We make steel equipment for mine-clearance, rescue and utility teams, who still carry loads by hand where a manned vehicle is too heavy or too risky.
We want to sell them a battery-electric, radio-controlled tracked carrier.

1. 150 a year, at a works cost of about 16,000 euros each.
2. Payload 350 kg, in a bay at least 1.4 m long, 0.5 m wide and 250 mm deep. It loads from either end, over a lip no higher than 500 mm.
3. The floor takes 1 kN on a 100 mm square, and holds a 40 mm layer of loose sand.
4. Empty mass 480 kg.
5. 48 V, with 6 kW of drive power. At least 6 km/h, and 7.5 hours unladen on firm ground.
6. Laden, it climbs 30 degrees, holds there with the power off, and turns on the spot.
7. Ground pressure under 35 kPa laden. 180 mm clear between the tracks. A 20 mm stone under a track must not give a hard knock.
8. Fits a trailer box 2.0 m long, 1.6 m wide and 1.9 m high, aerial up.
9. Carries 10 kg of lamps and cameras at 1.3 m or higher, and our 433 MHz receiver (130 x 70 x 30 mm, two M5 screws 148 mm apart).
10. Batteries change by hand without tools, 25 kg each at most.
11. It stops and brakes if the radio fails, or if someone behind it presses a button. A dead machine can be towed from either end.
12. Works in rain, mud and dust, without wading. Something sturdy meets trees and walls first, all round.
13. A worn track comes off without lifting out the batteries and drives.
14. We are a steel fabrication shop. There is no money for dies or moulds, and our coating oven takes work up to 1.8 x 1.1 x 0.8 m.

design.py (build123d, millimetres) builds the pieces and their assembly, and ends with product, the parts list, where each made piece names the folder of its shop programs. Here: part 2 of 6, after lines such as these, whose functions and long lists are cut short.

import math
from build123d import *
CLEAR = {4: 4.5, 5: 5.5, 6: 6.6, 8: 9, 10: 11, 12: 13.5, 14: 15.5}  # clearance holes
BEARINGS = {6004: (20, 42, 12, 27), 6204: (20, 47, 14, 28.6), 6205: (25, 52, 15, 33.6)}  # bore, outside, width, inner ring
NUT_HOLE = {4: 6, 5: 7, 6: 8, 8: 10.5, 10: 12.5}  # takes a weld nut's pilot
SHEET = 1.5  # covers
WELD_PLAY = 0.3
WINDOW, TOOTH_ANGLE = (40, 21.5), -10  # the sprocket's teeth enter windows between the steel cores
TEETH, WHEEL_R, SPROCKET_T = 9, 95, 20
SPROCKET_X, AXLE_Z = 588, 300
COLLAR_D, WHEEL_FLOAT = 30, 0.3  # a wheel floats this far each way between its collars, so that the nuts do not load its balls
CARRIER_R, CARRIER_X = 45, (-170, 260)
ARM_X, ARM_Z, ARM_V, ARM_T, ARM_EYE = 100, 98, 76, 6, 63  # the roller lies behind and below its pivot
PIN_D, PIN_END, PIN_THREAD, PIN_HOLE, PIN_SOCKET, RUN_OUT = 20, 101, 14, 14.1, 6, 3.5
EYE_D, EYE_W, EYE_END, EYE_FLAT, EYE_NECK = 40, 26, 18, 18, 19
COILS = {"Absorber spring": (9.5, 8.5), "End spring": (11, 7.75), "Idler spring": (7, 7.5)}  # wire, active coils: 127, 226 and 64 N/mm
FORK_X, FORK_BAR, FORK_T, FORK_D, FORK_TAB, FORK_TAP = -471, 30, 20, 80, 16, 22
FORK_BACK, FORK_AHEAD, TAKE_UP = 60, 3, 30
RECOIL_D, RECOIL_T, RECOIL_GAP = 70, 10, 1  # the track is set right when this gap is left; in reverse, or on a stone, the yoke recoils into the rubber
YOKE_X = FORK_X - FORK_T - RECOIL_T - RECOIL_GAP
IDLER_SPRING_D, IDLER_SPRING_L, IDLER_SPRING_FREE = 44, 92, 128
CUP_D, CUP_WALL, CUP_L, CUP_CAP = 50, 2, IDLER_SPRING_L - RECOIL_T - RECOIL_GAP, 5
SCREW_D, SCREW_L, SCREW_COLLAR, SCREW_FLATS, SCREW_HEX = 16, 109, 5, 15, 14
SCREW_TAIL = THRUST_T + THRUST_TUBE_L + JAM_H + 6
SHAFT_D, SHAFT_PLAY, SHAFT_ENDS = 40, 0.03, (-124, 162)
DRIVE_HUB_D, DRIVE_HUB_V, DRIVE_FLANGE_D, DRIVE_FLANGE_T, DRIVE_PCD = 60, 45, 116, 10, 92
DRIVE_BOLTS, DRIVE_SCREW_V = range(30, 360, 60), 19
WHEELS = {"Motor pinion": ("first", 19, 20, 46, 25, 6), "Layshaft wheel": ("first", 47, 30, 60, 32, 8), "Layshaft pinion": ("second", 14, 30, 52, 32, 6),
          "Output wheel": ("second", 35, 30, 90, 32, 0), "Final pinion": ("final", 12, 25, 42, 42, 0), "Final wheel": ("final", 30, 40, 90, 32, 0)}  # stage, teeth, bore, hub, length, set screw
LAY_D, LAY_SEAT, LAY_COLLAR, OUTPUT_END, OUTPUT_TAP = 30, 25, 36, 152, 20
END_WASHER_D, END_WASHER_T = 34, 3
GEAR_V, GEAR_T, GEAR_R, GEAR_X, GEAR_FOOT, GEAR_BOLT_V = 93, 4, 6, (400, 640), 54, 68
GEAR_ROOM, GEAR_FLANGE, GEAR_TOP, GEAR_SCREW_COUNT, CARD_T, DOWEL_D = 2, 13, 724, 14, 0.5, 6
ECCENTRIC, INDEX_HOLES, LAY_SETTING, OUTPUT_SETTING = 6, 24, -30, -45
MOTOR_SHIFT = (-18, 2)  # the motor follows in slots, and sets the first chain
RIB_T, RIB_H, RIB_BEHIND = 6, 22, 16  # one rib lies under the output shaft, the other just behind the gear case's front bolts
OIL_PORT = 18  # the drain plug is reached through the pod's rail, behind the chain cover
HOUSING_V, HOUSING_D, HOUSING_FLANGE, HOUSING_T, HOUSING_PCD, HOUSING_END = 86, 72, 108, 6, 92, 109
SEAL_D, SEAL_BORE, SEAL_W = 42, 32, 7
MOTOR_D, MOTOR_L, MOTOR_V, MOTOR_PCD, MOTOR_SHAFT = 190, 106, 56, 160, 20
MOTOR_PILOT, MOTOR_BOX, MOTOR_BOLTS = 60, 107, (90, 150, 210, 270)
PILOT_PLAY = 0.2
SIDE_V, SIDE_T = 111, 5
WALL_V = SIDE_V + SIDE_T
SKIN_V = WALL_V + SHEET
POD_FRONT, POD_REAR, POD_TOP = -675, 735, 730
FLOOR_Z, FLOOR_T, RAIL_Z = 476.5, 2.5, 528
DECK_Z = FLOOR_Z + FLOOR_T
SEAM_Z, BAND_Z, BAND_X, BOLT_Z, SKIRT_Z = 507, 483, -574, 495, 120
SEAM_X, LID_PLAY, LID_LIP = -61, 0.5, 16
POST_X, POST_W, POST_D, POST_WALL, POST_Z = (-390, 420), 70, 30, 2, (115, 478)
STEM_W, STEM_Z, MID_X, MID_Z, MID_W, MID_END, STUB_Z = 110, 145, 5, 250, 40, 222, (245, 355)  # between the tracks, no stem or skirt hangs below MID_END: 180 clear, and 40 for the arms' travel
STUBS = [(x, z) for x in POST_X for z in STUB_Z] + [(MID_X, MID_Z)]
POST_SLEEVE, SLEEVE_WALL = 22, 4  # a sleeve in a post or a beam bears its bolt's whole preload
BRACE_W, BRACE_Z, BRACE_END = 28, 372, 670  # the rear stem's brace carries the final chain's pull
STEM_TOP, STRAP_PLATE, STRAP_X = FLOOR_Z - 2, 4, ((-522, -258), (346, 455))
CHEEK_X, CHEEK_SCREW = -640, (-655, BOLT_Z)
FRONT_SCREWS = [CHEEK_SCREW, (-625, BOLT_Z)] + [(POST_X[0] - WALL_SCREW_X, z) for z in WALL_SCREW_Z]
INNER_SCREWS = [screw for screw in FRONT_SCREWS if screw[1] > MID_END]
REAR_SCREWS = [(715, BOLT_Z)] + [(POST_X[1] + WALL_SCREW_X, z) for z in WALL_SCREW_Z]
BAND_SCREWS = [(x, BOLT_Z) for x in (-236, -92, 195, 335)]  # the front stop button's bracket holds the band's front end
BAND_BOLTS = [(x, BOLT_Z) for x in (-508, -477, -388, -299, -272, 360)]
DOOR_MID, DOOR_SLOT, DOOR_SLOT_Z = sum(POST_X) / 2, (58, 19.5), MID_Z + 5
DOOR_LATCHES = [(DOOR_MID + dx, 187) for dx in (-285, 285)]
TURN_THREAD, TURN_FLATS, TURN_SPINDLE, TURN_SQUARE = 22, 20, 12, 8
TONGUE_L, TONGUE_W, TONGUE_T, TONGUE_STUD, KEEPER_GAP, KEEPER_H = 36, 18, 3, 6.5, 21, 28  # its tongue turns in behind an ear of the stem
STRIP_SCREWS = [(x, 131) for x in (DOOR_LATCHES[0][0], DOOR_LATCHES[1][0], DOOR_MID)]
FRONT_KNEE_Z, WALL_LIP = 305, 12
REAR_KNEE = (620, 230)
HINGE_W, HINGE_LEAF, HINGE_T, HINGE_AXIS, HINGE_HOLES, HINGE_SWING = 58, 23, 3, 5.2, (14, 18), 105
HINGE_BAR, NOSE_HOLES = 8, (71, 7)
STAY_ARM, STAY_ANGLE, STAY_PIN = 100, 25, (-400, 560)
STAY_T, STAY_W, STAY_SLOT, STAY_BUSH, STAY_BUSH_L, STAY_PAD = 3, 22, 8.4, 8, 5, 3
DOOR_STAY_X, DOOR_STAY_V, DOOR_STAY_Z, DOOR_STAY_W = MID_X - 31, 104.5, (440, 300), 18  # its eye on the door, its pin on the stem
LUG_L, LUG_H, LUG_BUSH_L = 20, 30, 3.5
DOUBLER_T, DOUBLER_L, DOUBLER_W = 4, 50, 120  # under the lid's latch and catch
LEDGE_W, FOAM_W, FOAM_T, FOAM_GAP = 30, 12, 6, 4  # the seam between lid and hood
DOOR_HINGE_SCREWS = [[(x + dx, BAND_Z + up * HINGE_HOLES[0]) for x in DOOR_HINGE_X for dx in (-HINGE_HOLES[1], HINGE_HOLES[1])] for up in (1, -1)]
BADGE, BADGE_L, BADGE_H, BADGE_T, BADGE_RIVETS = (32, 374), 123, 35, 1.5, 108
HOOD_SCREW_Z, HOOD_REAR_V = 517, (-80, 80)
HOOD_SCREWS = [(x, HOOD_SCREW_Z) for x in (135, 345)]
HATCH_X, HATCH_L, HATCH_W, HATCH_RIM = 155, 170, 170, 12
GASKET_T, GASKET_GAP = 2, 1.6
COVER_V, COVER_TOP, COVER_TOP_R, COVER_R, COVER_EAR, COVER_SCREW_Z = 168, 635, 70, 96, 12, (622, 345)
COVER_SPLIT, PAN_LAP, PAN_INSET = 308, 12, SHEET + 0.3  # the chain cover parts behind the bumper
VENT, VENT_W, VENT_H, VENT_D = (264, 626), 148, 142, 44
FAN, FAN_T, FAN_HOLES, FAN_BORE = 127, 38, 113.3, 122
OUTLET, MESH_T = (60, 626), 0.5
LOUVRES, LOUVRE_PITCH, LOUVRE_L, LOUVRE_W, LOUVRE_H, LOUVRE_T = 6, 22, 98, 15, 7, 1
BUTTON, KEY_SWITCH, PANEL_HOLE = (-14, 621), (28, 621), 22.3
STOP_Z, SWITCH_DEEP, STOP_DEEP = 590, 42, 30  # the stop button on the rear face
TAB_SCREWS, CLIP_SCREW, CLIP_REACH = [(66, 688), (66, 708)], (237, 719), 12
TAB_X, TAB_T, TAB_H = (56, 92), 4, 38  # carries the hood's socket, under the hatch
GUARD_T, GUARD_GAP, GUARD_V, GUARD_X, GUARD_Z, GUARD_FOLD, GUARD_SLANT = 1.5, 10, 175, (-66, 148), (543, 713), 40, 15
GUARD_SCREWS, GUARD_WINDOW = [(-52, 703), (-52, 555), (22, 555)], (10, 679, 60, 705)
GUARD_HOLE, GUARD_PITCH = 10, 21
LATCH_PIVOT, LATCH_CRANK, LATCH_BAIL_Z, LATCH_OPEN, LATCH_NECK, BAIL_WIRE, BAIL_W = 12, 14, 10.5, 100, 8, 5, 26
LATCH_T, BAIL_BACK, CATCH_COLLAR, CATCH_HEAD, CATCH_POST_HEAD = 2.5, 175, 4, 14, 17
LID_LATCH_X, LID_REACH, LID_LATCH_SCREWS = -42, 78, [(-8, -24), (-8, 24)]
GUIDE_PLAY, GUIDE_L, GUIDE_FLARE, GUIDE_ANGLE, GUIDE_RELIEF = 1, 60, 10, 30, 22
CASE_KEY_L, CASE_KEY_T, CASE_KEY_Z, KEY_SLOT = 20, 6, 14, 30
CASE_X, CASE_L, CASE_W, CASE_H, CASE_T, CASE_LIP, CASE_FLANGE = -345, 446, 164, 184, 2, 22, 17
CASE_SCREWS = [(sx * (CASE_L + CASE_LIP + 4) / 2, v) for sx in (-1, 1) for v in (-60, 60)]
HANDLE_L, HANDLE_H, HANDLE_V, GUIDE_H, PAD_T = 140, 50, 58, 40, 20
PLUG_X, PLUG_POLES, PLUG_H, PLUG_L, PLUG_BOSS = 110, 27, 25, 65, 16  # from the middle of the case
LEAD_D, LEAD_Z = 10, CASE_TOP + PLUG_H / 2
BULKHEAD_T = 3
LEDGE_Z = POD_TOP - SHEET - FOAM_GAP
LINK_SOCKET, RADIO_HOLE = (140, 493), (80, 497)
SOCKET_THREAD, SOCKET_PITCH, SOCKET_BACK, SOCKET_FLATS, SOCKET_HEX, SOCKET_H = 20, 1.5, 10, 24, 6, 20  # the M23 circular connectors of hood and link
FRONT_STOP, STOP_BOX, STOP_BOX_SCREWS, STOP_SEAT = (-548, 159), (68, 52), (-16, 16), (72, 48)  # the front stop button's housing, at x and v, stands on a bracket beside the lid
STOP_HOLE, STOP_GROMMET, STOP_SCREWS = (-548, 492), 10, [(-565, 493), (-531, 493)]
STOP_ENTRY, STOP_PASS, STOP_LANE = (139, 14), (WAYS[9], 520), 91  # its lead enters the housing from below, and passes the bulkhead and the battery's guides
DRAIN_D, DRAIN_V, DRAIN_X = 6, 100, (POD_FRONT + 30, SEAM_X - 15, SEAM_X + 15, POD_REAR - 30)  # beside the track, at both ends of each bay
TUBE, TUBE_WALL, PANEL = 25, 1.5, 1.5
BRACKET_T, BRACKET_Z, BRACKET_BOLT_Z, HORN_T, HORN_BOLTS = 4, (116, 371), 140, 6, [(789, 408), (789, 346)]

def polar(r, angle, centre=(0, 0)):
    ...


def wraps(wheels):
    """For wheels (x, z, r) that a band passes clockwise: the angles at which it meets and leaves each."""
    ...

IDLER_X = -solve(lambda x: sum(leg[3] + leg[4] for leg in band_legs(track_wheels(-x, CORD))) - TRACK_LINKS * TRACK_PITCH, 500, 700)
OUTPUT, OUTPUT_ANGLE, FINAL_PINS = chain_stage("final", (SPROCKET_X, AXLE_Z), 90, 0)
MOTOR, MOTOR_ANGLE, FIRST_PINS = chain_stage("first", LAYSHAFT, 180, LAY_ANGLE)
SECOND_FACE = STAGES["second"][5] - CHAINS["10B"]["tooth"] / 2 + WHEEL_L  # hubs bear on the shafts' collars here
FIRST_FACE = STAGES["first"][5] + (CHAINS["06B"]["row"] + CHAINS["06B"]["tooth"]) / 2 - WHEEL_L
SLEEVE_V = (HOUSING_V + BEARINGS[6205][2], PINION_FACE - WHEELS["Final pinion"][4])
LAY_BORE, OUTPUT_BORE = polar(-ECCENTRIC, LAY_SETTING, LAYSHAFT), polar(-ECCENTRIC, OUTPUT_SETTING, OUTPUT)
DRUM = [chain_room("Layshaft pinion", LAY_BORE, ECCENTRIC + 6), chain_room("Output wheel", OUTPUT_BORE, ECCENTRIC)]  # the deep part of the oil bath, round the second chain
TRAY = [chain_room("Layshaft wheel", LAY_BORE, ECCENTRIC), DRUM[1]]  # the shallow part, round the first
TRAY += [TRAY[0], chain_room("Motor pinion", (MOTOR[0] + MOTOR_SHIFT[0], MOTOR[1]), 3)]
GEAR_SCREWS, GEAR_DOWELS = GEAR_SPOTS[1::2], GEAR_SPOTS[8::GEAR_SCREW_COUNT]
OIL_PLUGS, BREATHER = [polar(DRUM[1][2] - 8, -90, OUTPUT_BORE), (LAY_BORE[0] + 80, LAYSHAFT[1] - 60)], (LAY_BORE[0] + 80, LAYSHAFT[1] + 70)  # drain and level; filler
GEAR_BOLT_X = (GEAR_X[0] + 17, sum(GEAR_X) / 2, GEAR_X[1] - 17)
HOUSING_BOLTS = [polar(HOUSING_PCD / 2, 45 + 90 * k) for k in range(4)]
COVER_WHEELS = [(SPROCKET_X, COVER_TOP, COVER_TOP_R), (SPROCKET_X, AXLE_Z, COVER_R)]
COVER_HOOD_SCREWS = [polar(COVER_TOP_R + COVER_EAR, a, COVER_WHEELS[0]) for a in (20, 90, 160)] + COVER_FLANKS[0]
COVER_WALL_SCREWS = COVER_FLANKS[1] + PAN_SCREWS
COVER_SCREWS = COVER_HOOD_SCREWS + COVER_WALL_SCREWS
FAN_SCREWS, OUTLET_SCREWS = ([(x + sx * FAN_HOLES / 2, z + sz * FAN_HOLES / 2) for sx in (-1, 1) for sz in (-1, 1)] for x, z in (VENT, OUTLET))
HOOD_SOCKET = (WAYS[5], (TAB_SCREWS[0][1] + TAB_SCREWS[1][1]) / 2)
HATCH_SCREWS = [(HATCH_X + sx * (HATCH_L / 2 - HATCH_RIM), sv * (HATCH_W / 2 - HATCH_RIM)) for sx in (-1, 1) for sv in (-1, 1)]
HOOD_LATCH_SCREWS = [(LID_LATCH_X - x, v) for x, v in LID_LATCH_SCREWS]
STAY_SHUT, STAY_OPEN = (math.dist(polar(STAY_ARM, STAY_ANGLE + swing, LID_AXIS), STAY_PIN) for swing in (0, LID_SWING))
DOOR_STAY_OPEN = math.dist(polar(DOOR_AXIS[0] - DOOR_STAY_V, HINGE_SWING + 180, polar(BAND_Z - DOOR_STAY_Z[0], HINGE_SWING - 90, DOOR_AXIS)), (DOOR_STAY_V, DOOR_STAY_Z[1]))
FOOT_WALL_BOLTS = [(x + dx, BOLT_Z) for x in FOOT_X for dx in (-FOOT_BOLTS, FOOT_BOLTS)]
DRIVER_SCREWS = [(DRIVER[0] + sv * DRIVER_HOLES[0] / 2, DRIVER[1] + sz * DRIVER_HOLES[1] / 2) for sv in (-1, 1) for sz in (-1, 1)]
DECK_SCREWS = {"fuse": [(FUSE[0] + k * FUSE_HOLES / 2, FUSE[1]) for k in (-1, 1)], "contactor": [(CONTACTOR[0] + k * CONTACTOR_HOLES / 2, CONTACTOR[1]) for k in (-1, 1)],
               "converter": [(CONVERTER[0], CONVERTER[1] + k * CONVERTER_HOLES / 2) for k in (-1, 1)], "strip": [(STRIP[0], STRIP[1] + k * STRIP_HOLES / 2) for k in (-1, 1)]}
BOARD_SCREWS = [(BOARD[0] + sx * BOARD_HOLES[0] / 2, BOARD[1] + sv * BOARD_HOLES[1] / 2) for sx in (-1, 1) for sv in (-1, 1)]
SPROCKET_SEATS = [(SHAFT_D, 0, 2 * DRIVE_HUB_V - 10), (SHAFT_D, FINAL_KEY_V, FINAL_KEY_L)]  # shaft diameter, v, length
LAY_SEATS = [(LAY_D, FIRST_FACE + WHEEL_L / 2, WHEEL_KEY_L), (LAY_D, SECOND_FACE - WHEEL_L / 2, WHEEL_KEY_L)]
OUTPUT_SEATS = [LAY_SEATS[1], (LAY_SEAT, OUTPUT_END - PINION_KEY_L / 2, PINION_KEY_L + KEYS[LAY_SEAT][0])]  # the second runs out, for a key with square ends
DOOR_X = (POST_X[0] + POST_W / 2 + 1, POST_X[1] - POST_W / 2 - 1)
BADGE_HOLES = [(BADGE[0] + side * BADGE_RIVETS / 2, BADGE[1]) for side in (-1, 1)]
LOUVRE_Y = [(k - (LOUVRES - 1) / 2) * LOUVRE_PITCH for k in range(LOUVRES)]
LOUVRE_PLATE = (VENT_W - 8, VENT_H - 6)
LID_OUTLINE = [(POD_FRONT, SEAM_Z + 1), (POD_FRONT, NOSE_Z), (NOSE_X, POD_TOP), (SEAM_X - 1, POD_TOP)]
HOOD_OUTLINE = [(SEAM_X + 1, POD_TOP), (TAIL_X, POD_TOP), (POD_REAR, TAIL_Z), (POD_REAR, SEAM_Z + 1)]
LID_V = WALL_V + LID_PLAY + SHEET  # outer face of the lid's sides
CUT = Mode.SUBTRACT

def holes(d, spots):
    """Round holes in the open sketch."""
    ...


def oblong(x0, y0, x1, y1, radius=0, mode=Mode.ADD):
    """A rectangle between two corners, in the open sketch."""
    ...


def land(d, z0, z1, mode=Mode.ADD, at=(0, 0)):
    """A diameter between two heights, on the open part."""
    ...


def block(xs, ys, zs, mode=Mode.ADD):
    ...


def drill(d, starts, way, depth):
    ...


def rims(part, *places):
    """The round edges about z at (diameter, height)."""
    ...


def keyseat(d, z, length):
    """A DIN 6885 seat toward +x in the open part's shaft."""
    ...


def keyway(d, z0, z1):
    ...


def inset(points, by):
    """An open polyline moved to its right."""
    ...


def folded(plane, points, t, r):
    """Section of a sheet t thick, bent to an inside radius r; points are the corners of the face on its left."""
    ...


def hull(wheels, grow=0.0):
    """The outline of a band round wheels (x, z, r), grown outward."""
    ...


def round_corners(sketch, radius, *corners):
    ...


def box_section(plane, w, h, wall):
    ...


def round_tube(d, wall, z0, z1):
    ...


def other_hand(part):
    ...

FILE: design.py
def make_carrier_roller():
    seat, width = BEARINGS[6004][1] - 0.02, BEARINGS[6004][2]
    with BuildPart() as roller:
        land(2 * CARRIER_R, -EYE_W / 2, EYE_W / 2)
        land(seat - 6, -EYE_W / 2, EYE_W / 2, CUT)
        for side in (-1, 1):
            land(seat, side * (EYE_W / 2 - width), side * EYE_W / 2, CUT)
            chamfer(rims(roller, (seat, side * EYE_W / 2), (2 * CARRIER_R, side * EYE_W / 2)), 0.8)
    return roller.part


def make_fork_cheek():
    """The fork bar's tab runs in its slot, and keeps the spring caged while the track is off."""
    tab = FORK_X - IDLER_X
    with BuildPart() as cheek:
        with BuildSketch(Plane.XZ):
            add(hull([(0, 0, 24), (tab + TAKE_UP, 0, 20)]))
            holes(PIN_HOLE, [(0, 0)])
            holes(CLEAR[10], [(YOKE_X - IDLER_X, 0)])
            oblong(tab - FORK_T / 2 - RECOIL_GAP - RECOIL_T / 2, -FORK_TAB / 2 - 0.3, tab + FORK_T / 2 + TAKE_UP, FORK_TAB / 2 + 0.3, mode=CUT)
        extrude(amount=ARM_T / 2, both=True)
    return cheek.part


def make_fork_bar():
    with BuildPart() as fork:
        with BuildSketch(Plane.YZ):
            Circle(RECOIL_D / 2)
            Rectangle(2 * ARM_V - 1, FORK_BAR)
            Rectangle(2 * (ARM_V + ARM_T + 2), FORK_TAB)
            Circle(SCREW_D / 2, mode=CUT)
        extrude(amount=FORK_T / 2, both=True)
    return fork.part


def fork_yoke_blank():
    with BuildPart() as yoke:
        with BuildSketch(Plane.YZ):
            Circle(FORK_D / 2)
            Rectangle(2 * ARM_V, FORK_BAR)
            Circle((CUP_D + WELD_PLAY) / 2, mode=CUT)
        extrude(amount=FORK_T / 2, both=True)
    return yoke.part


def make_fork_yoke():
    with BuildPart() as yoke:
        add(fork_yoke_blank())
        for side in (-1, 1):
            drill(10, [(0, side * ARM_V, 0)], (0, -side, 0), FORK_TAP)
    return yoke.part


def make_spring_cup():
    return round_tube(CUP_D, CUP_WALL, 0, CUP_L)


def make_cup_cap():
    with BuildPart() as cap:
        with BuildSketch():
            Circle(CUP_D / 2)
            Circle(12, mode=CUT)  # mud falls out here
        extrude(amount=CUP_CAP)
    return cap.part


def make_idler_spring():
    return round_tube(IDLER_SPRING_D, COILS["Idler spring"][0], 0, IDLER_SPRING_L)


def make_recoil_pad():
    return round_tube(RECOIL_D, (RECOIL_D - CUP_D) / 2 + CUP_WALL, 0, RECOIL_T)


def tension_screw_blank():
    """Its collar bears on z = 0."""
    end, corners = -SCREW_TAIL - SCREW_HEX, SCREW_FLATS + 2
    with BuildPart() as screw:
        land(corners, end, 0)
        land(PIN_D, -SCREW_TAIL, 0)
        land(COLLAR_D, 0, SCREW_COLLAR)
        land(SCREW_D, 0, SCREW_L)
        chamfer(rims(screw, (SCREW_D, SCREW_L), (PIN_D, -SCREW_TAIL), (corners, end)), 0.9)
    return screw.part


def make_tension_screw():
    with BuildPart() as screw:
        add(tension_screw_blank())
        with BuildSketch(Plane.XY.offset(-SCREW_TAIL)):
            Circle(PIN_D)
            RegularPolygon(SCREW_FLATS / 2, 6, major_radius=False, mode=CUT)
        extrude(amount=-SCREW_HEX, mode=CUT)
    return screw.part


# ---------------------------------------------------------------- sprocket and chain gear

def make_drive_sprocket():
    with BuildPart() as sprocket:
        with BuildSketch() as outline:
            Circle(WHEEL_R)
            with PolarLocations(0, TEETH, TOOTH_ANGLE):
                Polygon((WHEEL_R - 5, -18), (WHEEL_R + 7, -13), (WHEEL_R + 17, -6), (WHEEL_R + 17, 6), (WHEEL_R + 7, 13), (WHEEL_R - 5, 18), align=None)
            fillet(outline.vertices(), 3)
            Circle((DRIVE_HUB_D + 0.3) / 2, mode=CUT)
            with PolarLocations(WHEEL_R - 23, TEETH, TOOTH_ANGLE):  # mud falls out here
                Circle(13, mode=CUT)
        extrude(amount=SPROCKET_T / 2, both=True)
        drill(CLEAR[10], [(*polar(DRIVE_PCD / 2, a), SPROCKET_T) for a in DRIVE_BOLTS], (0, 0, -1), 2 * SPROCKET_T)
    return sprocket.part


def sprocket_hub_blank():
    with BuildPart() as hub:
        land(DRIVE_HUB_D, -DRIVE_HUB_V, DRIVE_HUB_V)
        land(DRIVE_FLANGE_D, -SPROCKET_T / 2 - DRIVE_FLANGE_T, -SPROCKET_T / 2)
        land(SHAFT_D, -DRIVE_HUB_V, DRIVE_HUB_V, CUT)
        chamfer(rims(hub, *[(d, z) for d in (DRIVE_HUB_D, SHAFT_D) for z in (-DRIVE_HUB_V, DRIVE_HUB_V)]), 0.8)
    return hub.part


def make_sprocket_hub():
    with BuildPart() as hub:
        add(sprocket_hub_blank())
        keyway(SHAFT_D, -DRIVE_HUB_V, DRIVE_HUB_V)
        drill(10, [(*polar(DRIVE_PCD / 2, a), 0) for a in DRIVE_BOLTS], (0, 0, -1), DRIVE_HUB_V)
        drill(8, [(DRIVE_HUB_D / 2, 0, DRIVE_SCREW_V)], (-1, 0, 0), DRIVE_HUB_D / 2)
    return hub.part


def with_keyseats(blank, seats):
    with BuildPart() as shaft:
        add(blank)
        for seat in seats:
            keyseat(*seat)
    return shaft.part


def sprocket_shaft_blank():
    with BuildPart() as shaft:
        land(SHAFT_D - SHAFT_PLAY, *SHAFT_ENDS)
        land(SHAFT_D + 6, -DRIVE_HUB_V - 10, -DRIVE_HUB_V)
        chamfer(rims(shaft, *[(SHAFT_D, z) for z in SHAFT_ENDS]), 1)
    return shaft.part


def make_sprocket_shaft():
    return with_keyseats(sprocket_shaft_blank(), SPROCKET_SEATS)


def layshaft_blank():
    end = HOUSING_V + BEARINGS[6205][2]
    with BuildPart() as shaft:
        land(LAY_SEAT + 0.01, -end, end)  # k6
        land(LAY_D - 0.02, -HOUSING_V, HOUSING_V)
        land(LAY_COLLAR, SECOND_FACE, FIRST_FACE)
        chamfer(rims(shaft, (LAY_SEAT, -end), (LAY_SEAT, end), (LAY_D, -HOUSING_V), (LAY_D, HOUSING_V)), 0.6)
    return shaft.part


def make_layshaft():
    return with_keyseats(layshaft_blank(), LAY_SEATS)


def output_shaft_blank():
    end = HOUSING_V + BEARINGS[6205][2]
    with BuildPart() as shaft:
        land(LAY_SEAT - 0.02, 0, OUTPUT_END)
        land(LAY_SEAT + 0.01, -end, end)  # k6
        land(LAY_D - 0.02, -HOUSING_V, HOUSING_V)
        land(LAY_COLLAR, SECOND_FACE, SECOND_FACE + 10)
        chamfer(rims(shaft, (LAY_SEAT, -end), (LAY_SEAT, OUTPUT_END), (LAY_D, -HOUSING_V), (LAY_D, HOUSING_V)), 0.6)
    return shaft.part


def make_output_shaft():
    with BuildPart() as shaft:
        add(with_keyseats(output_shaft_blank(), OUTPUT_SEATS))
        land(8, OUTPUT_END - OUTPUT_TAP, OUTPUT_END, CUT)
    return shaft.part


def make_seal_sleeve():
    """The final pinion is drawn against it, and the seal runs on it."""
    with BuildPart() as sleeve:
        add(round_tube(SEAL_BORE, (SEAL_BORE - LAY_SEAT - 0.04) / 2, *SLEEVE_V))
        chamfer(rims(sleeve, *[(d, z) for d in (SEAL_BORE, LAY_SEAT) for z in SLEEVE_V]), 0.4)
    return sleeve.part


def make_end_washer():
    return round_tube(END_WASHER_D, (END_WASHER_D - CLEAR[8]) / 2, 0, END_WASHER_T)


def bearing_housing_blank():
    flange, end = GEAR_V + GEAR_T + CARD_T - HOUSING_V, HOUSING_END - HOUSING_V
    with BuildPart() as housing:
        land(HOUSING_D - 0.04, 0, flange)
        land(HOUSING_FLANGE, flange, flange + HOUSING_T)
        land(HOUSING_D, flange, end)
        chamfer(rims(housing, (HOUSING_D, 0), (HOUSING_D, end)), 0.6)
    return housing.part


def make_bearing_housing():
    _, seat, width, _ = BEARINGS[6205]
    with BuildPart() as housing:
        add(bearing_housing_blank())
        land(SEAL_D, 0, HOUSING_END, CUT, (ECCENTRIC, 0))
        land(seat + 0.01, 0, width + WHEEL_FLOAT, CUT, (ECCENTRIC, 0))  # H7
        chamfer([e for e in housing.edges().group_by(Axis.Z)[0] if e.radius < seat / 2 + 1], 0.6)
        with PolarLocations(HOUSING_PCD / 2, INDEX_HOLES):
            Hole(CLEAR[6] / 2)
    return housing.part


def make_housing_gasket():
    with BuildPart() as gasket:
        with BuildSketch():
            Circle(HOUSING_FLANGE / 2)
            Circle(HOUSING_D / 2 + PILOT_PLAY, mode=CUT)
            holes(CLEAR[6], HOUSING_BOLTS)
        extrude(amount=CARD_T)
    return gasket.part


def gear_side(outline):
    """A side of the gear case, with the bores of both shafts. Its foot points to -y."""
    knee = DECK_Z + GEAR_T + GEAR_R + 2
    with BuildPart() as plate:
        extrude(folded(Plane.YZ.offset(GEAR_X[0]), [(GEAR_V + GEAR_T, knee), (GEAR_V + GEAR_T, DECK_Z), (GEAR_FOOT, DECK_Z)], GEAR_T, GEAR_R), amount=GEAR_X[1] - GEAR_X[0])
        with BuildSketch(Plane.XZ.offset(-GEAR_V)):
            add(outline)
            oblong(GEAR_X[0], knee, GEAR_X[1], OUTPUT[1])
            with Locations(LAY_BORE, OUTPUT_BORE):
                Circle((HOUSING_D + PILOT_PLAY) / 2, mode=CUT)
                holes(NUT_HOLE[6], HOUSING_BOLTS)
        extrude(amount=-GEAR_T)
        drill(NUT_HOLE[8], [(x, GEAR_BOLT_V, DECK_Z) for x in GEAR_BOLT_X], (0, 0, 1), GEAR_T)
    return plate.part


def make_gear_plate_right():
    return gear_side(hull(DRUM, 3))


def make_gear_plate_left():
    return other_hand(make_gear_plate_right())


def gear_joint():
    """The outline of the face that the cover is bolted to."""
    with BuildSketch() as outline:
        add(hull(TRAY, GEAR_FLANGE))
        oblong(0, GEAR_TOP, POD_REAR, GEAR_TOP + GEAR_FLANGE, mode=CUT)
    return outline.sketch


def make_gear_cover_right():
    with BuildPart() as cover:
        add(gear_side(gear_joint()))
        for d, spots in ((CLEAR[5], GEAR_SCREWS), (DOWEL_D + 0.1, GEAR_DOWELS), (10, OIL_PLUGS + [BREATHER])):
            drill(d, [(x, GEAR_V, z) for x, z in spots], (0, 1, 0), GEAR_T)
    return cover.part


def make_gear_cover_left():
    return other_hand(make_gear_cover_right())


def gear_ring(t, screw_hole, dowel_hole):
    with BuildPart() as ring:
        with BuildSketch(Plane.XZ):
            add(gear_joint())
            add(hull(TRAY, -SHEET), mode=CUT)
            holes(screw_hole, GEAR_SCREWS)
            holes(dowel_hole, GEAR_DOWELS)
        extrude(amount=t / 2, both=True)
    return ring.part


def make_gear_flange():
    return gear_ring(GEAR_T, 5, DOWEL_D - 0.02)


def make_gear_gasket():
    return gear_ring(CARD_T, CLEAR[5], CLEAR[6])


def gear_wall(wheels, width):
    with BuildPart() as wall:
        with BuildSketch(Plane.XZ):
            add(hull(wheels))
            add(hull(wheels, -SHEET), mode=CUT)
            _, leave = wraps(wheels)[0]
            with Locations(polar(80, leave - 90, polar(wheels[0][2], leave, wheels[0]))):  # its welded seam lies on top
                Rectangle(10, 0.1, rotation=leave, mode=CUT)
        extrude(amount=width / 2, both=True)
    return wall.part


def make_gear_drum():
    return gear_wall(DRUM, GEAR_V + MOTOR_V)


def make_gear_rim():
    return gear_wall(TRAY, GEAR_V - MOTOR_V - 2 * GEAR_T - CARD_T)


def make_motor_plate():
    middle, slide = (MOTOR[0] + sum(MOTOR_SHIFT) / 2, MOTOR[1]), MOTOR_SHIFT[1] - MOTOR_SHIFT[0]
    with BuildPart() as plate:
        with BuildSketch(Plane.XZ):
            add(hull([(*middle, MOTOR_D / 2 + 4), DRUM[1]], 3))
            add(hull(DRUM, -SHEET), mode=CUT)
            with Locations(middle):
                SlotCenterToCenter(slide, MOTOR_PILOT + PILOT_PLAY, mode=CUT)
            with Locations(*[polar(MOTOR_PCD / 2, a, middle) for a in MOTOR_BOLTS]):  # outside the oil bath
                SlotCenterToCenter(slide, CLEAR[8], mode=CUT)
        extrude(amount=GEAR_T / 2, both=True)
    return plate.part


# ---------------------------------------------------------------- pod frame

def rail_outline():
    """Along the floor, with an ear for the lid's stay; in the open sketch."""
    oblong(POD_FRONT + 5, STEM_TOP, POD_REAR - 5, RAIL_Z)
    oblong(STAY_PIN[0] - 16, FLOOR_Z, STAY_PIN[0] + 16, STAY_PIN[1] + 12)


def stem_outline(x, width, end):
    """Carries a rail on the stubs of the track frame; in the open sketch."""
    oblong(x - width / 2, end, x + width / 2, STEM_TOP)


def keeper_ear(k):
    x, z = DOOR_LATCHES[k]
    oblong(POST_X[k], z - KEEPER_H / 2, x - math.copysign(KEEPER_GAP, x - POST_X[k]), z + KEEPER_H / 2)


def stem_windows(*spots):
    with Locations(*spots):
        RectangleRounded(52, 64, 10, mode=CUT)


def make_outer_frame():
    with BuildPart() as frame:
        with BuildSketch(Plane.XZ) as outline:
            rail_outline()
            fillet(outline.vertices(), 6)
            holes(NUT_HOLE[8], BAND_BOLTS + FOOT_WALL_BOLTS)
            holes(5, FRONT_SCREWS[:2] + REAR_SCREWS[:1] + BAND_SCREWS + DOOR_HINGE_SCREWS[0] + HOOD_SCREWS + [STAY_PIN])
            holes(9, [RADIO_HOLE])
            holes(5, STOP_SCREWS)
            holes(STOP_GROMMET, [STOP_HOLE])
            holes(OIL_PORT, OIL_PLUGS[:1])
        extrude(amount=SIDE_T / 2, both=True)
    return frame.part


def make_front_stem():
    with BuildPart() as stem:
        with BuildSketch(Plane.XZ) as outline:
            stem_outline(POST_X[0], STEM_W, STEM_Z)
            keeper_ear(0)
            fillet(outline.vertices(), 6)
            stem_windows(*[(POST_X[0], z) for z in (STUB_Z[0] - 54, AXLE_Z, STUB_Z[1] + 60)])
            holes(CLEAR[12], STUBS[:2])
            holes(5, FRONT_SCREWS[2:])
        extrude(amount=SIDE_T / 2, both=True)
    return stem.part


def make_rear_stem():
    edge, under = POST_X[1] - STEM_W / 2, STEM_TOP - 14  # the brace passes under the nuts of the door's hinge
    with BuildSketch() as opening:
        Polygon((MID_X + 130, under - 18), (edge, BRACE_Z + 8), (edge, under - 18), align=None)
        fillet(opening.vertices(), 6)
    with BuildPart() as stem:
        with BuildSketch(Plane.XZ) as outline:
            stem_outline(POST_X[1], STEM_W, STEM_Z)
            stem_outline(MID_X, MID_W, MID_END)
            Polygon((MID_X, under), (MID_X, under - BRACE_W), (POST_X[1], BRACE_Z - BRACE_W), (POST_X[1] + 20, BRACE_Z), (BRACE_END, under), (BRACE_END, STEM_TOP), (edge, STEM_TOP), (edge, under), align=None)
            keeper_ear(1)
            fillet(outline.vertices(), 6)
            oblong(DOOR_STAY_X + SIDE_T, DOOR_STAY_Z[1] - LUG_H / 2, MID_X, DOOR_STAY_Z[1] + LUG_H / 2)
            add(opening.sketch, mode=CUT)
            stem_windows(*[(POST_X[1], z) for z in (STUB_Z[0] - 54, AXLE_Z)])
            holes(CLEAR[12], STUBS[2:])
            holes(5, REAR_SCREWS[1:])
        extrude(amount=SIDE_T / 2, both=True)
    return stem.part


def post_strap(k):
    """Bolts a post, and the stem that is welded to it, to the pod's rail."""
    (x0, x1), x = STRAP_X[k], POST_X[k]
    with BuildPart() as strap:
        with BuildSketch(Plane.XZ):
            oblong(x0, BAND_Z + 0.5, x1, SEAM_Z, 3)
            oblong(x - POST_W / 2, POST_Z[1], x + POST_W / 2, BOLT_Z)
            holes(CLEAR[8], [bolt for bolt in BAND_BOLTS + FOOT_WALL_BOLTS if x0 < bolt[0] < x1])
        extrude(amount=STRAP_PLATE / 2, both=True)
    return strap.part


def make_front_strap():
    return post_strap(0)


def make_rear_strap():
    return post_strap(1)


def make_inner_frame():
    with BuildPart() as frame:
        with BuildSketch(Plane.XZ) as outline:
            rail_outline()
            for x, width, end in ((POST_X[0], STEM_W, MID_END), (MID_X, MID_W, MID_END), (POST_X[1], STEM_W, MID_END)):
                stem_outline(x, width, end)
            fillet(outline.vertices(), 6)
            stem_windows(*[(x, z) for x in POST_X for z in (AXLE_Z, STUB_Z[1] + 68)])
            holes(CLEAR[12], STUBS)
            holes(5, INNER_SCREWS + HOOD_SCREWS + [STAY_PIN])
            holes(SOCKET_THREAD, [LINK_SOCKET])
        extrude(amount=SIDE_T / 2, both=True)
    return frame.part

def make_pod_floor_right():
    with BuildPart() as floor:
        extrude(folded(Plane.XZ, [(POD_REAR - SHEET, RAIL_Z), (POD_REAR - SHEET, FLOOR_Z), (POD_FRONT, FLOOR_Z), (POD_FRONT, SEAM_Z - 1)], FLOOR_T, FLOOR_T), amount=SIDE_V, both=True)
        with BuildSketch(Plane.XY.offset(FLOOR_Z)):
            with Locations(*[(x, side * GEAR_BOLT_V) for x in GEAR_BOLT_X for side in (-1, 1)]):
                Circle(CLEAR[8] / 2)
            with Locations(*[p for pair in DECK_SCREWS.values() for p in pair]):
                Circle(NUT_HOLE[5] / 2)
            with Locations(*BOARD_SCREWS):
                Circle(NUT_HOLE[4] / 2)
            with Locations(*[(x, side * DRAIN_V) for x in DRAIN_X for side in (-1, 1)]):
                Circle(DRAIN_D / 2)
        extrude(amount=FLOOR_T, mode=CUT)
        drill(CLEAR[5], [(POD_FRONT, side * HINGE_HOLES[1], SEAM_Z - HINGE_HOLES[0]) for side in (-1, 1)], (1, 0, 0), FLOOR_T)
        drill(NOSE_HOLES[1], [(POD_FRONT, side * NOSE_HOLES[0], BOLT_Z) for side in (-1, 1)], (1, 0, 0), FLOOR_T)
        drill(NUT_HOLE[5], [(POD_REAR - SHEET, v, HOOD_SCREW_Z) for v in HOOD_REAR_V], (-1, 0, 0), FLOOR_T)
    return floor.part


def make_pod_floor_left():
    return other_hand(make_pod_floor_right())


def make_floor_rib():
    with BuildPart() as rib:
        with BuildSketch(Plane.YZ):
            oblong(-SIDE_V, FLOOR_Z - RIB_H, SIDE_V, FLOOR_Z)
        extrude(amount=RIB_T / 2, both=True)
    return rib.part


def make_hinge_bar():
    with BuildPart() as backing:
        with BuildSketch(Plane.YZ):
            oblong(-SIDE_V, DECK_Z + FLOOR_T + 1, SIDE_V, SEAM_Z - 1)
            holes(5, [(side * HINGE_HOLES[1], SEAM_Z - HINGE_HOLES[0]) for side in (-1, 1)])
            holes(NOSE_HOLES[1], [(side * NOSE_HOLES[0], BOLT_Z) for side in (-1, 1)])
        extrude(amount=HINGE_BAR)
    return backing.part


def make_seam_ledge():
    """Rain that comes through the seam runs off it sideways, down the walls and out by the floor's drains."""
    with BuildPart() as ledge:
        with BuildSketch():
            RectangleRounded(LEDGE_W, 2 * SIDE_V, 2)
        extrude(amount=-BULKHEAD_T)
    return ledge.part


def make_bulkhead():
    with BuildPart() as wall:
        with BuildSketch(Plane.YZ):
            oblong(-SIDE_V, DECK_Z, SIDE_V, RAIL_Z + 4)
            oblong(0.5 - WALL_V, RAIL_Z + 4, WALL_V - 0.5, LEDGE_Z - BULKHEAD_T)
            holes(NUT_HOLE[5], DRIVER_SCREWS)
            holes(LEAD_D + 4, [(side * PLUG_POLES / 2, LEAD_Z) for side in (-1, 1)] + [STOP_PASS])
        extrude(amount=BULKHEAD_T / 2, both=True)
    return wall.part


def make_battery_guide():
    """Its flared top leads the pack in."""
    half, wall, rise = CASE_W / 2 + GUIDE_PLAY, GUIDE_H - 6, GUIDE_FLARE / math.tan(math.radians(GUIDE_ANGLE))
    flare = lambda plane, at: folded(plane, [(at, wall), (at, GUIDE_H), (at + GUIDE_FLARE, GUIDE_H + rise)], FLOOR_T, FLOOR_T)
    with BuildPart() as guide:
        extrude(folded(Plane.XY, [(-GUIDE_L, half + FLOOR_T), (FLOOR_T, half + FLOOR_T), (FLOOR_T, 0)], FLOOR_T, FLOOR_T), amount=wall)
        extrude(flare(Plane.XZ, 0), amount=half - GUIDE_RELIEF, dir=(0, 1, 0))
        extrude(flare(Plane.YZ.offset(-GUIDE_L), half), amount=GUIDE_L - GUIDE_RELIEF, dir=(1, 0, 0))
        mirror(about=Plane.XZ)
    return guide.part


def make_keyed_guide():
    """Only this one lets the key of the battery case pass."""
    with BuildPart() as guide:
        add(make_battery_guide())
        block((0, GUIDE_L), (-KEY_SLOT / 2, KEY_SLOT / 2), (CASE_KEY_Z - 2, 2 * GUIDE_H), CUT)
    return guide.part


def make_post():
    with BuildPart() as post:
        extrude(box_section(Plane.XY.offset(POST_Z[0]), POST_D, POST_W, POST_WALL), amount=POST_Z[1] - POST_Z[0])
        drill(POST_SLEEVE + WELD_PLAY, [(-POST_D / 2, 0, z) for z in STUB_Z], (1, 0, 0), POST_D)
        drill(10, [(POST_D / 2, 0, POST_Z[1] - 20)], (-1, 0, 0), POST_D / 2)
        drill(NUT_HOLE[10], [(POST_D / 2, 0, BRACKET_BOLT_Z)], (-1, 0, 0), POST_D / 2)
    return post.part


def make_post_sleeve():
    return round_tube(POST_SLEEVE, SLEEVE_WALL, 0, POST_D)


# ---------------------------------------------------------------- walls

def front_wall_corners():
    edge = POST_X[0] - POST_W / 2 - 1
    return [(POD_FRONT, FRONT_KNEE_Z), (edge - 8, SKIRT_Z + 3), (edge, SKIRT_Z + 14), (edge, BAND_Z - 0.5), (BAND_X, BAND_Z - 0.5), (BAND_X, SEAM_Z), (POD_FRONT, SEAM_Z)]


def make_front_wall_right():
    """Its outer face lies on y = 0, and its lip points to -y."""
    a, b = (Vector(x, 0, z) for x, z in front_wall_corners()[:2])
    with BuildPart() as wall:
        with BuildSketch(Plane.XZ):
            Polygon(*front_wall_corners(), align=None)
            holes(CLEAR[5], FRONT_SCREWS)
        extrude(amount=SHEET)
        along = (b - a).normalized()
        lip = folded(Plane(a + along * 6, x_dir=(0, 1, 0), z_dir=along), [(0, 1), (0, -3 * SHEET), (-WALL_LIP, -3 * SHEET)], SHEET, SHEET)
        extrude(lip, amount=(b - a).length - 40, dir=along)
    return wall.part


def make_front_wall_left():
    return other_hand(make_front_wall_right())


def make_inner_wall():
    with BuildPart() as wall:
        with BuildSketch(Plane.XZ):
            Polygon(*front_wall_corners(), align=None)
            oblong(POD_FRONT, 0, POST_X[0], MID_END, mode=CUT)
            holes(CLEAR[5], INNER_SCREWS)
        extrude(amount=SHEET / 2, both=True)
    return wall.part


def make_nose_cheek():
    with BuildPart() as cheek:
        with BuildSketch(Plane.XZ):
            oblong(POD_FRONT, DECK_Z, CHEEK_X, SEAM_Z - 1, 3)
            holes(CLEAR[5], [CHEEK_SCREW])
        extrude(amount=SHEET / 2, both=True)
    return cheek.part


def make_stop_bracket():
    """x points outward from the band; the button's lead passes under its shelf."""
    reach, width = STOP_SEAT
    with BuildPart() as bracket:
        extrude(folded(Plane.XZ, [(0, BAND_Z + 0.5), (0, SEAM_Z), (reach, SEAM_Z)], BRACKET_T, BRACKET_T), amount=width / 2, both=True)
        block((-1, BRACKET_T + 1), (-7, 7), (BAND_Z, STOP_HOLE[1] + 7), CUT)  # clears the grommet
        drill(CLEAR[5], [(0, x - FRONT_STOP[0], z) for x, z in STOP_SCREWS], (1, 0, 0), BRACKET_T)
        drill(CLEAR[5], [(FRONT_STOP[1] - SKIN_V, y, SEAM_Z) for y in STOP_BOX_SCREWS], (0, 0, -1), BRACKET_T)
        drill(STOP_ENTRY[1], [(STOP_ENTRY[0] - SKIN_V, 0, SEAM_Z)], (0, 0, -1), BRACKET_T)
    return bracket.part


def make_rear_wall():
    edge = POST_X[1] + POST_W / 2 + 1
    with BuildPart() as wall:
        with BuildSketch(Plane.XZ) as outline:
            Polygon((edge, SEAM_Z), (edge, SKIRT_Z), (REAR_KNEE[0], SKIRT_Z), (POD_REAR, REAR_KNEE[1]), (POD_REAR, SEAM_Z), align=None)
            round_corners(outline, 30, (REAR_KNEE[0], SKIRT_Z), (POD_REAR, REAR_KNEE[1]))
            holes(CLEAR[5], REAR_SCREWS)
            holes(NUT_HOLE[5], COVER_WALL_SCREWS)
            holes(55, [(SPROCKET_X, AXLE_Z)])
        extrude(amount=SHEET / 2, both=True)
    return wall.part


def make_band():
    with BuildPart() as band:
        with BuildSketch(Plane.XZ):
            oblong(BAND_X + 1, BAND_Z + 0.5, POST_X[1] + POST_W / 2, SEAM_Z, 2)
            holes(CLEAR[8], BAND_BOLTS + FOOT_WALL_BOLTS + [RADIO_HOLE])
            holes(CLEAR[5], BAND_SCREWS + STOP_SCREWS + DOOR_HINGE_SCREWS[0])
            holes(STOP_GROMMET, [STOP_HOLE])
        extrude(amount=SHEET / 2, both=True)
    return band.part


def make_door():
    """Swings up on its hinges once the side rail is unbolted."""
    with BuildSketch() as cutout:  # the standard quarter-turn cut-out, 22.5 with flats 20.2 apart
        Circle((TURN_THREAD + 0.5) / 2)
        Rectangle(TURN_FLATS + 0.2, 2 * TURN_THREAD, mode=Mode.INTERSECT)
    with BuildPart() as door:
        with BuildSketch(Plane.XZ):
            oblong(DOOR_X[0], SKIRT_Z, DOOR_X[1], BAND_Z - 0.5, 3)
            with Locations(*DOOR_LATCHES):
                add(cutout.sketch, mode=CUT)
            holes(CLEAR[5], STRIP_SCREWS)
            holes(NUT_HOLE[5], DOOR_HINGE_SCREWS[1])
            holes(3.2, BADGE_HOLES)
            with Locations((MID_X, DOOR_SLOT_Z)):
                SlotOverall(*DOOR_SLOT, rotation=90, mode=CUT)
        extrude(amount=SHEET / 2, both=True)
    return door.part


def make_door_strip():
    with BuildPart() as strip:
        with BuildSketch(Plane.XZ):
            oblong(STRIP_SCREWS[0][0] - 40, SKIRT_Z + 1, STRIP_SCREWS[1][0] + 40, 2 * STRIP_SCREWS[0][1] - SKIRT_Z - 1, 3)
            holes(5, STRIP_SCREWS)
        extrude(amount=SIDE_T / 2, both=True)
    return strip.part


def make_nameplate():
    with BuildPart() as plate:
        with BuildSketch(Plane.XZ):
            with Locations(BADGE):
                SlotOverall(BADGE_L, BADGE_H)
            holes(3.2, BADGE_HOLES)
        extrude(amount=BADGE_T / 2, both=True)
    return plate.part


# ---------------------------------------------------------------- lid, hood and covers

def make_lid_skin():
    half, corner = LID_V + SHEET, 2 * SHEET
    ways = [(Vector(b[0], 0, b[1]) - Vector(a[0], 0, a[1])) for a, b in zip(LID_OUTLINE, LID_OUTLINE[1:])]
    mitres = [0] + [math.tan(math.radians(a.get_angle(b)) / 2) for a, b in zip(ways, ways[1:])] + [0]
    with BuildPart() as skin:
        extrude(folded(Plane.XZ, LID_OUTLINE, SHEET, SHEET), amount=half - corner, both=True)
        for k, way in enumerate(ways):  # each face has its own two lips, which end short of the mitres
            before, after = (LID_LIP * m + 0.3 * bool(m) for m in mitres[k:k + 2])
            start = Vector(LID_OUTLINE[k][0], 0, LID_OUTLINE[k][1]) + way.normalized() * before
            lips = folded(Plane(start, x_dir=(0, 1, 0), z_dir=way), [(-half, -LID_LIP), (-half, 0), (half, 0), (half, -LID_LIP)], SHEET, SHEET)
            extrude(lips, amount=way.length - before - after, dir=way.normalized())
        drill(NUT_HOLE[5], [(POD_FRONT, side * HINGE_HOLES[1], SEAM_Z + HINGE_HOLES[0]) for side in (-1, 1)], (1, 0, 0), SHEET)
        drill(CLEAR[5], [(LID_LATCH_X - LID_REACH, v, POD_TOP) for _, v in LID_LATCH_SCREWS], (0, 0, -1), SHEET)
    return skin.part


def make_lid_side():
    with BuildPart() as side:
        with BuildSketch(Plane.XZ) as outline:
            edge = inset(LID_OUTLINE, SHEET + 1)
            Polygon(*inset(LID_OUTLINE, 2 * SHEET), (edge[-1][0], edge[0][1]), align=None)
            fillet(outline.vertices(), 2)
        extrude(amount=SHEET / 2, both=True)
    return side.part


def make_lid_strip():
    with BuildPart() as strip:
        with BuildSketch(Plane.XZ):
            oblong(POD_FRONT + LID_LIP + 0.5, LID_OUTLINE[0][1], LID_OUTLINE[-1][0], LID_OUTLINE[0][1] + LID_LIP + 2, 1)
        extrude(amount=SHEET / 2, both=True)
    return strip.part


def notched_stay(shut, opened, width, head):
    """About its eye. The notch drops over the frame's pin, and holds a cover open until it is lifted off again."""
    end, drop = opened - (STAY_SLOT - STAY_BUSH) / 2, STAY_SLOT - 2
    with BuildPart() as stay:
        with BuildSketch(Plane.XZ):
            with Locations((end / 2, 0)):
                SlotCenterToCenter(end, width)
            with Locations((end, drop / 2)):
                SlotCenterToCenter(drop, head, rotation=90)
                SlotCenterToCenter(drop, STAY_SLOT, rotation=90, mode=CUT)
            with Locations(((shut - 4 + end) / 2, 0)):
                SlotCenterToCenter(end - shut + 4, STAY_SLOT, mode=CUT)
            Circle(STAY_SLOT / 2, mode=CUT)
        extrude(amount=STAY_T / 2, both=True)
    return stay.part


def make_lid_stay():
    return notched_stay(STAY_SHUT, STAY_OPEN, STAY_W, STAY_W + 4)


def make_door_stay():
    return notched_stay(DOOR_STAY_Z[0] - DOOR_STAY_Z[1], DOOR_STAY_OPEN, DOOR_STAY_W, DOOR_STAY_W + 1)


def make_stay_lug():
    """About its hole; its welded edge lies toward +x."""
    with BuildPart() as lug:
        with BuildSketch() as outline:
            oblong(WALL_V - DOOR_STAY_V - LUG_L, -LUG_H / 2, WALL_V - DOOR_STAY_V, LUG_H / 2)
            fillet(outline.vertices().group_by(Axis.X)[0], 8)
            Circle(5 / 2, mode=CUT)
        extrude(amount=SIDE_T)
    return lug.part


def doubler(length, width, t, hole, spots):
    """A pad that is welded behind thin sheet."""
    with BuildPart() as pad:
        with BuildSketch():
            RectangleRounded(length, width, 5)
            holes(hole, spots)
        extrude(amount=t)
    return pad.part


def make_stay_pad():
    return doubler(DOUBLER_L, 30, STAY_PAD, NUT_HOLE[5], [(0, 0)])


def make_catch_pad():
    return doubler(DOUBLER_L, DOUBLER_W, DOUBLER_T, NUT_HOLE[5], [(0, v) for _, v in LID_LATCH_SCREWS])


def make_latch_pad():
    return doubler(DOUBLER_L, DOUBLER_W, DOUBLER_T, NUT_HOLE[5], [(10 - DOUBLER_L / 2, v) for _, v in HOOD_LATCH_SCREWS])


def make_seam_foam():
    with BuildPart() as strip:
        with BuildSketch():
            RectangleRounded(FOAM_W, 2 * SIDE_V, 1)
        extrude(amount=-FOAM_T)
    return strip.part


def make_catch_post():
    with BuildPart() as post:
        land(LATCH_NECK, -TUBE, CATCH_POST_HEAD)
        land(14, 0, CATCH_COLLAR)
        land(13, CATCH_POST_HEAD, CATCH_POST_HEAD + 3)
        chamfer(rims(post, (13, CATCH_POST_HEAD + 3)), 1.5)
        chamfer(rims(post, (LATCH_NECK, -TUBE)), 0.4)
    return post.part


def make_hood_skin():
    with BuildPart() as skin:
        extrude(folded(Plane.XZ, HOOD_OUTLINE, SHEET, SHEET), amount=WALL_V, both=True)
        with BuildSketch(Plane.XY.offset(POD_TOP)):
            with Locations((HATCH_X, 0)):
                RectangleRounded(HATCH_L - 4 * HATCH_RIM, HATCH_W - 4 * HATCH_RIM, 10)
            with Locations(*HATCH_SCREWS):
                Circle(NUT_HOLE[5] / 2)
            with Locations(*HOOD_LATCH_SCREWS):
                Circle(CLEAR[5] / 2)
        extrude(amount=-SHEET, mode=CUT)
        drill(CLEAR[5], [(POD_REAR, v, HOOD_SCREW_Z) for v in HOOD_REAR_V], (-1, 0, 0), SHEET)
        drill(PANEL_HOLE, [(POD_REAR, 0, STOP_Z)], (-1, 0, 0), SHEET)
    return skin.part


def hood_side_outline():
    with BuildSketch() as outline:
        Polygon(*HOOD_OUTLINE, (HOOD_OUTLINE[0][0], HOOD_OUTLINE[-1][1]), align=None)
        round_corners(outline, 2 * SHEET, *HOOD_OUTLINE[1:3])
        holes(CLEAR[5], HOOD_SCREWS)
    return outline.sketch


def make_hood_outer_side():
    with BuildPart() as side:
        with BuildSketch(Plane.XZ):
            add(hood_side_outline())
            holes(FAN_BORE, [VENT])
            holes(PANEL_HOLE, [BUTTON, KEY_SWITCH])
            holes(NUT_HOLE[4], FAN_SCREWS)
            holes(NUT_HOLE[5], GUARD_SCREWS + COVER_HOOD_SCREWS)
            holes(CLEAR[5], TAB_SCREWS + [CLIP_SCREW])
            with Locations((OUTPUT_BORE[0], SEAM_Z)):  # passes over the final pinion's hub at any setting
                SlotCenterToCenter(2 * (OUTPUT_BORE[1] - SEAM_Z), WHEELS["Final pinion"][3] + 2 * ECCENTRIC + 4, rotation=90, mode=CUT)
        extrude(amount=SHEET / 2, both=True)
    return side.part


def make_hood_inner_side():
    with BuildPart() as side:
        with BuildSketch(Plane.XZ):
            add(hood_side_outline())
            with Locations(OUTLET):  # the cooling air leaves past the motor controller, through a mesh and louvres
                RectangleRounded(LOUVRE_L, FAN - 12, 6, mode=CUT)
            holes(NUT_HOLE[4], OUTLET_SCREWS)
        extrude(amount=SHEET / 2, both=True)
    return side.part


def make_socket_tab():
    """y runs outward as v does; z = 0 is the socket's height."""
    with BuildPart() as tab:
        extrude(folded(Plane.XY, [(TAB_X[0], WALL_V), (TAB_X[1], WALL_V), (TAB_X[1], HOOD_SOCKET[0] - TAB_H / 2)], TAB_T, TAB_T), amount=TAB_H / 2, both=True)
        drill(5, [(x, WALL_V, z - HOOD_SOCKET[1]) for x, z in TAB_SCREWS], (0, -1, 0), TAB_T)
        drill(SOCKET_THREAD, [(TAB_X[1], HOOD_SOCKET[0], 0)], (-1, 0, 0), TAB_T)
    return tab.part


def make_hatch():
    with BuildPart() as hatch:
        with BuildSketch():
            with Locations((HATCH_X, 0)):
                RectangleRounded(HATCH_L, HATCH_W, HATCH_RIM)
            holes(CLEAR[5], HATCH_SCREWS)
        extrude(amount=SHEET)
    return hatch.part


def make_hatch_gasket():
    with BuildPart() as gasket:
        with BuildSketch():
            with Locations((HATCH_X, 0)):
                RectangleRounded(HATCH_L - 2, HATCH_W - 2, HATCH_RIM)
                RectangleRounded(HATCH_L - 4 * HATCH_RIM, HATCH_W - 4 * HATCH_RIM, 10, mode=CUT)
            holes(CLEAR[5], HATCH_SCREWS)
        extrude(amount=GASKET_T)
    return gasket.part


def cover_half(outline, t, z0, z1):
    """The cover lifts straight up and its pan drops straight down, so the bumper stays on."""
    with BuildPart() as half:
        with BuildSketch(Plane.XZ):
            add(outline)
            oblong(0, z0, POD_REAR, z1, mode=Mode.INTERSECT)
        extrude(amount=t / 2, both=True)
    return half.part


def cover_band(by):
    with BuildSketch() as band:
        add(hull(COVER_WHEELS, -by))
        add(hull(COVER_WHEELS, -by - SHEET), mode=CUT)
    return band.sketch


def cover_ring():
    with BuildSketch() as ring:
        add(hull(COVER_WHEELS, 6))
        with Locations(*COVER_SCREWS):
            Circle(10)
        add(hull(COVER_WHEELS, -5), mode=CUT)
        holes(CLEAR[5], COVER_SCREWS)
    return ring.sketch


def make_cover_face():
    return cover_half(hull(COVER_WHEELS), SHEET, COVER_SPLIT, POD_TOP)


def make_cover_rim():
    return cover_half(cover_band(0), COVER_V - SKIN_V - GASKET_GAP - 2 * SHEET, COVER_SPLIT, POD_TOP)


def make_cover_flange():
    return cover_half(cover_ring(), SHEET, COVER_SPLIT, POD_TOP)


def make_pan_face():
    return cover_half(hull(COVER_WHEELS, -PAN_INSET), SHEET, 0, COVER_SPLIT + PAN_LAP)


def make_pan_rim():
    return cover_half(cover_band(PAN_INSET), COVER_V - PAN_INSET - SKIN_V - GASKET_GAP - 2 * SHEET, 0, COVER_SPLIT + PAN_LAP)


def make_pan_flange():
    return cover_half(cover_ring(), SHEET, 0, COVER_SPLIT - 0.5)


def make_cover_gasket():
    return cover_half(cover_ring(), GASKET_T, 0, POD_TOP)


def make_vent_box():
    """Stands on z = 0; y is up."""
    corner = 2 * SHEET + 0.5
    with BuildPart() as box:
        for plane, across, along in ((Plane.XZ, VENT_W, VENT_H), (Plane.YZ, VENT_H, VENT_W)):
            extrude(folded(plane, [(-across / 2, 0), (-across / 2, VENT_D), (across / 2, VENT_D), (across / 2, 0)], SHEET, SHEET), amount=along / 2 - corner, both=True)
        with BuildSketch(Plane.XY.offset(VENT_D)):
            RectangleRounded(LOUVRE_L, FAN - 12, 6)
            with GridLocations(FAN_HOLES, FAN_HOLES, 2, 2):
                Circle(CLEAR[4] / 2)
        extrude(amount=-SHEET, mode=CUT)
    return box.part


def louvre_hood(z):
    with BuildPart() as hood:
        with BuildSketch(Plane.YZ):
            Polygon((-LOUVRE_W / 2, z), (LOUVRE_W / 2, z), (-LOUVRE_W / 2, z + LOUVRE_H), align=None)
        extrude(amount=LOUVRE_L / 2, both=True)
        with BuildSketch(Plane.XZ):
            Polygon((-LOUVRE_L / 2, z), (LOUVRE_L / 2, z), (LOUVRE_L / 2 - LOUVRE_H, z + LOUVRE_H), (LOUVRE_H - LOUVRE_L / 2, z + LOUVRE_H), align=None)
        extrude(amount=LOUVRE_W, both=True, mode=Mode.INTERSECT)
        block((-LOUVRE_L / 2, LOUVRE_L / 2), (-LOUVRE_W / 2, LOUVRE_W / 2), (z - LOUVRE_T, z))
    return hood.part


def make_louvre_plate():
    outside, inside = louvre_hood(LOUVRE_T), louvre_hood(0)
    with BuildPart() as plate:
        with BuildSketch():
            Rectangle(*LOUVRE_PLATE)
            with GridLocations(FAN_HOLES, FAN_HOLES, 2, 2):
                Circle(CLEAR[4] / 2, mode=CUT)
        extrude(amount=LOUVRE_T)
        with Locations(*[(0, y, 0) for y in LOUVRE_Y]):
            add(outside)
            add(inside, mode=CUT)
    return plate.part


def make_guard_right():
    """A perforated sheet over the buttons that steps out round the arch's leg."""
    low, high, radius = SKIN_V + GUARD_GAP, GUARD_V, 2 * GUARD_T
    along = Vector(math.sin(math.radians(GUARD_SLANT)), 0, math.cos(math.radians(GUARD_SLANT)))
    across, start = Vector(along.Z, 0, -along.X), Vector(GUARD_FOLD, 0, GUARD_Z[0])
    length = (GUARD_Z[1] - GUARD_Z[0]) / along.Z
    fold = lambda u, s: tuple(start + across * u + along * s)[::2]
    fold_x = lambda z: GUARD_FOLD + (z - GUARD_Z[0]) * along.X / along.Z
    rows = [GUARD_Z[0] + 13 + k * GUARD_PITCH for k in range(8)]
    with BuildPart() as guard:
        step = [(-radius - 2, low + GUARD_T), (0, low + GUARD_T), (0, high), (radius + 2, high)]
        extrude(folded(Plane(start, x_dir=across, z_dir=along), step, GUARD_T, GUARD_T), amount=length, dir=along)
        with BuildSketch(Plane.XZ.offset(-low)):
            Polygon((GUARD_X[0], fold(-radius, 0)[1]), fold(-radius, 0), fold(-radius, length), (GUARD_X[0], fold(-radius, length)[1]), align=None)
            with Locations(BUTTON):
                SlotOverall(72, 38, rotation=90, mode=CUT)
            holes(28, [KEY_SWITCH])
            holes(CLEAR[5], GUARD_SCREWS)
            oblong(*GUARD_WINDOW, 2, CUT)
            grid = [(x, z) for x in (GUARD_SCREWS[0][0] + 3 + k * GUARD_PITCH for k in range(7)) for z in rows if x < GUARD_WINDOW[0] - GUARD_HOLE or z < GUARD_WINDOW[1] - GUARD_HOLE]
            free = [(x, z) for x, z in grid if x < fold_x(z) - 15 and math.hypot(x - BUTTON[0], max(abs(z - BUTTON[1]) - 17, 0)) > 28 and math.dist((x, z), KEY_SWITCH) > 24 and all(math.dist((x, z), p) > 15 for p in GUARD_SCREWS)]
            with Locations(*free):
                Rectangle(GUARD_HOLE, GUARD_HOLE, mode=CUT)
        extrude(amount=-GUARD_T)
        with BuildSketch(Plane.XZ.offset(-high)):
            Polygon(fold(radius, 0), (GUARD_X[1], fold(radius, 0)[1]), (GUARD_X[1], fold(radius, length)[1]), fold(radius, length), align=None)
            with Locations(*[(x, z) for x in (GUARD_X[1] - 15 - k * GUARD_PITCH for k in range(3)) for z in rows if x > fold_x(z) + 22]):
                Rectangle(GUARD_HOLE, GUARD_HOLE, mode=CUT)
        extrude(amount=GUARD_T)
        with BuildSketch(Plane(start + along * (length / 2) + Vector(0, (low + high) / 2, 0), x_dir=along, z_dir=across)):
            with GridLocations(GUARD_PITCH, GUARD_PITCH - 3, 8, 2):
                Rectangle(GUARD_HOLE, GUARD_HOLE - 1)
        extrude(amount=GUARD_T, both=True, mode=CUT)
    return guard.part


def make_guard_left():
    return other_hand(make_guard_right())


# ---------------------------------------------------------------- battery case

def make_case_tray():
    end, lip = CASE_L / 2, CASE_L / 2 + CASE_LIP
    with BuildPart() as tray:
        section = [(lip, CASE_H - CASE_T), (end, CASE_H - CASE_T), (end, 0), (-end, 0), (-end, CASE_H - CASE_T), (-lip, CASE_H - CASE_T)]
        extrude(folded(Plane.XZ, section, CASE_T, CASE_T), amount=CASE_W / 2 - CASE_T, both=True)
        drill(CLEAR[5], [(x, v, CASE_H) for x, v in CASE_SCREWS], (0, 0, -1), CASE_T)
    return tray.part


def make_case_side():
    with BuildPart() as side:
        with BuildSketch(Plane.XZ) as outline:
            oblong(-CASE_L / 2, 0, CASE_L / 2, CASE_H)
            fillet(outline.vertices().group_by(Axis.Y)[0], 2 * CASE_T)
        extrude(amount=CASE_T / 2, both=True)
    return side.part


def make_case_key():
    with BuildPart() as key:
        with BuildSketch(Plane.XZ) as outline:
            oblong(CASE_L / 2, CASE_KEY_Z, CASE_L / 2 + CASE_KEY_L, CASE_KEY_Z + GUIDE_H)
            fillet(outline.vertices().group_by(Axis.X)[-1], 3)
        extrude(amount=CASE_KEY_T / 2, both=True)
    return key.part
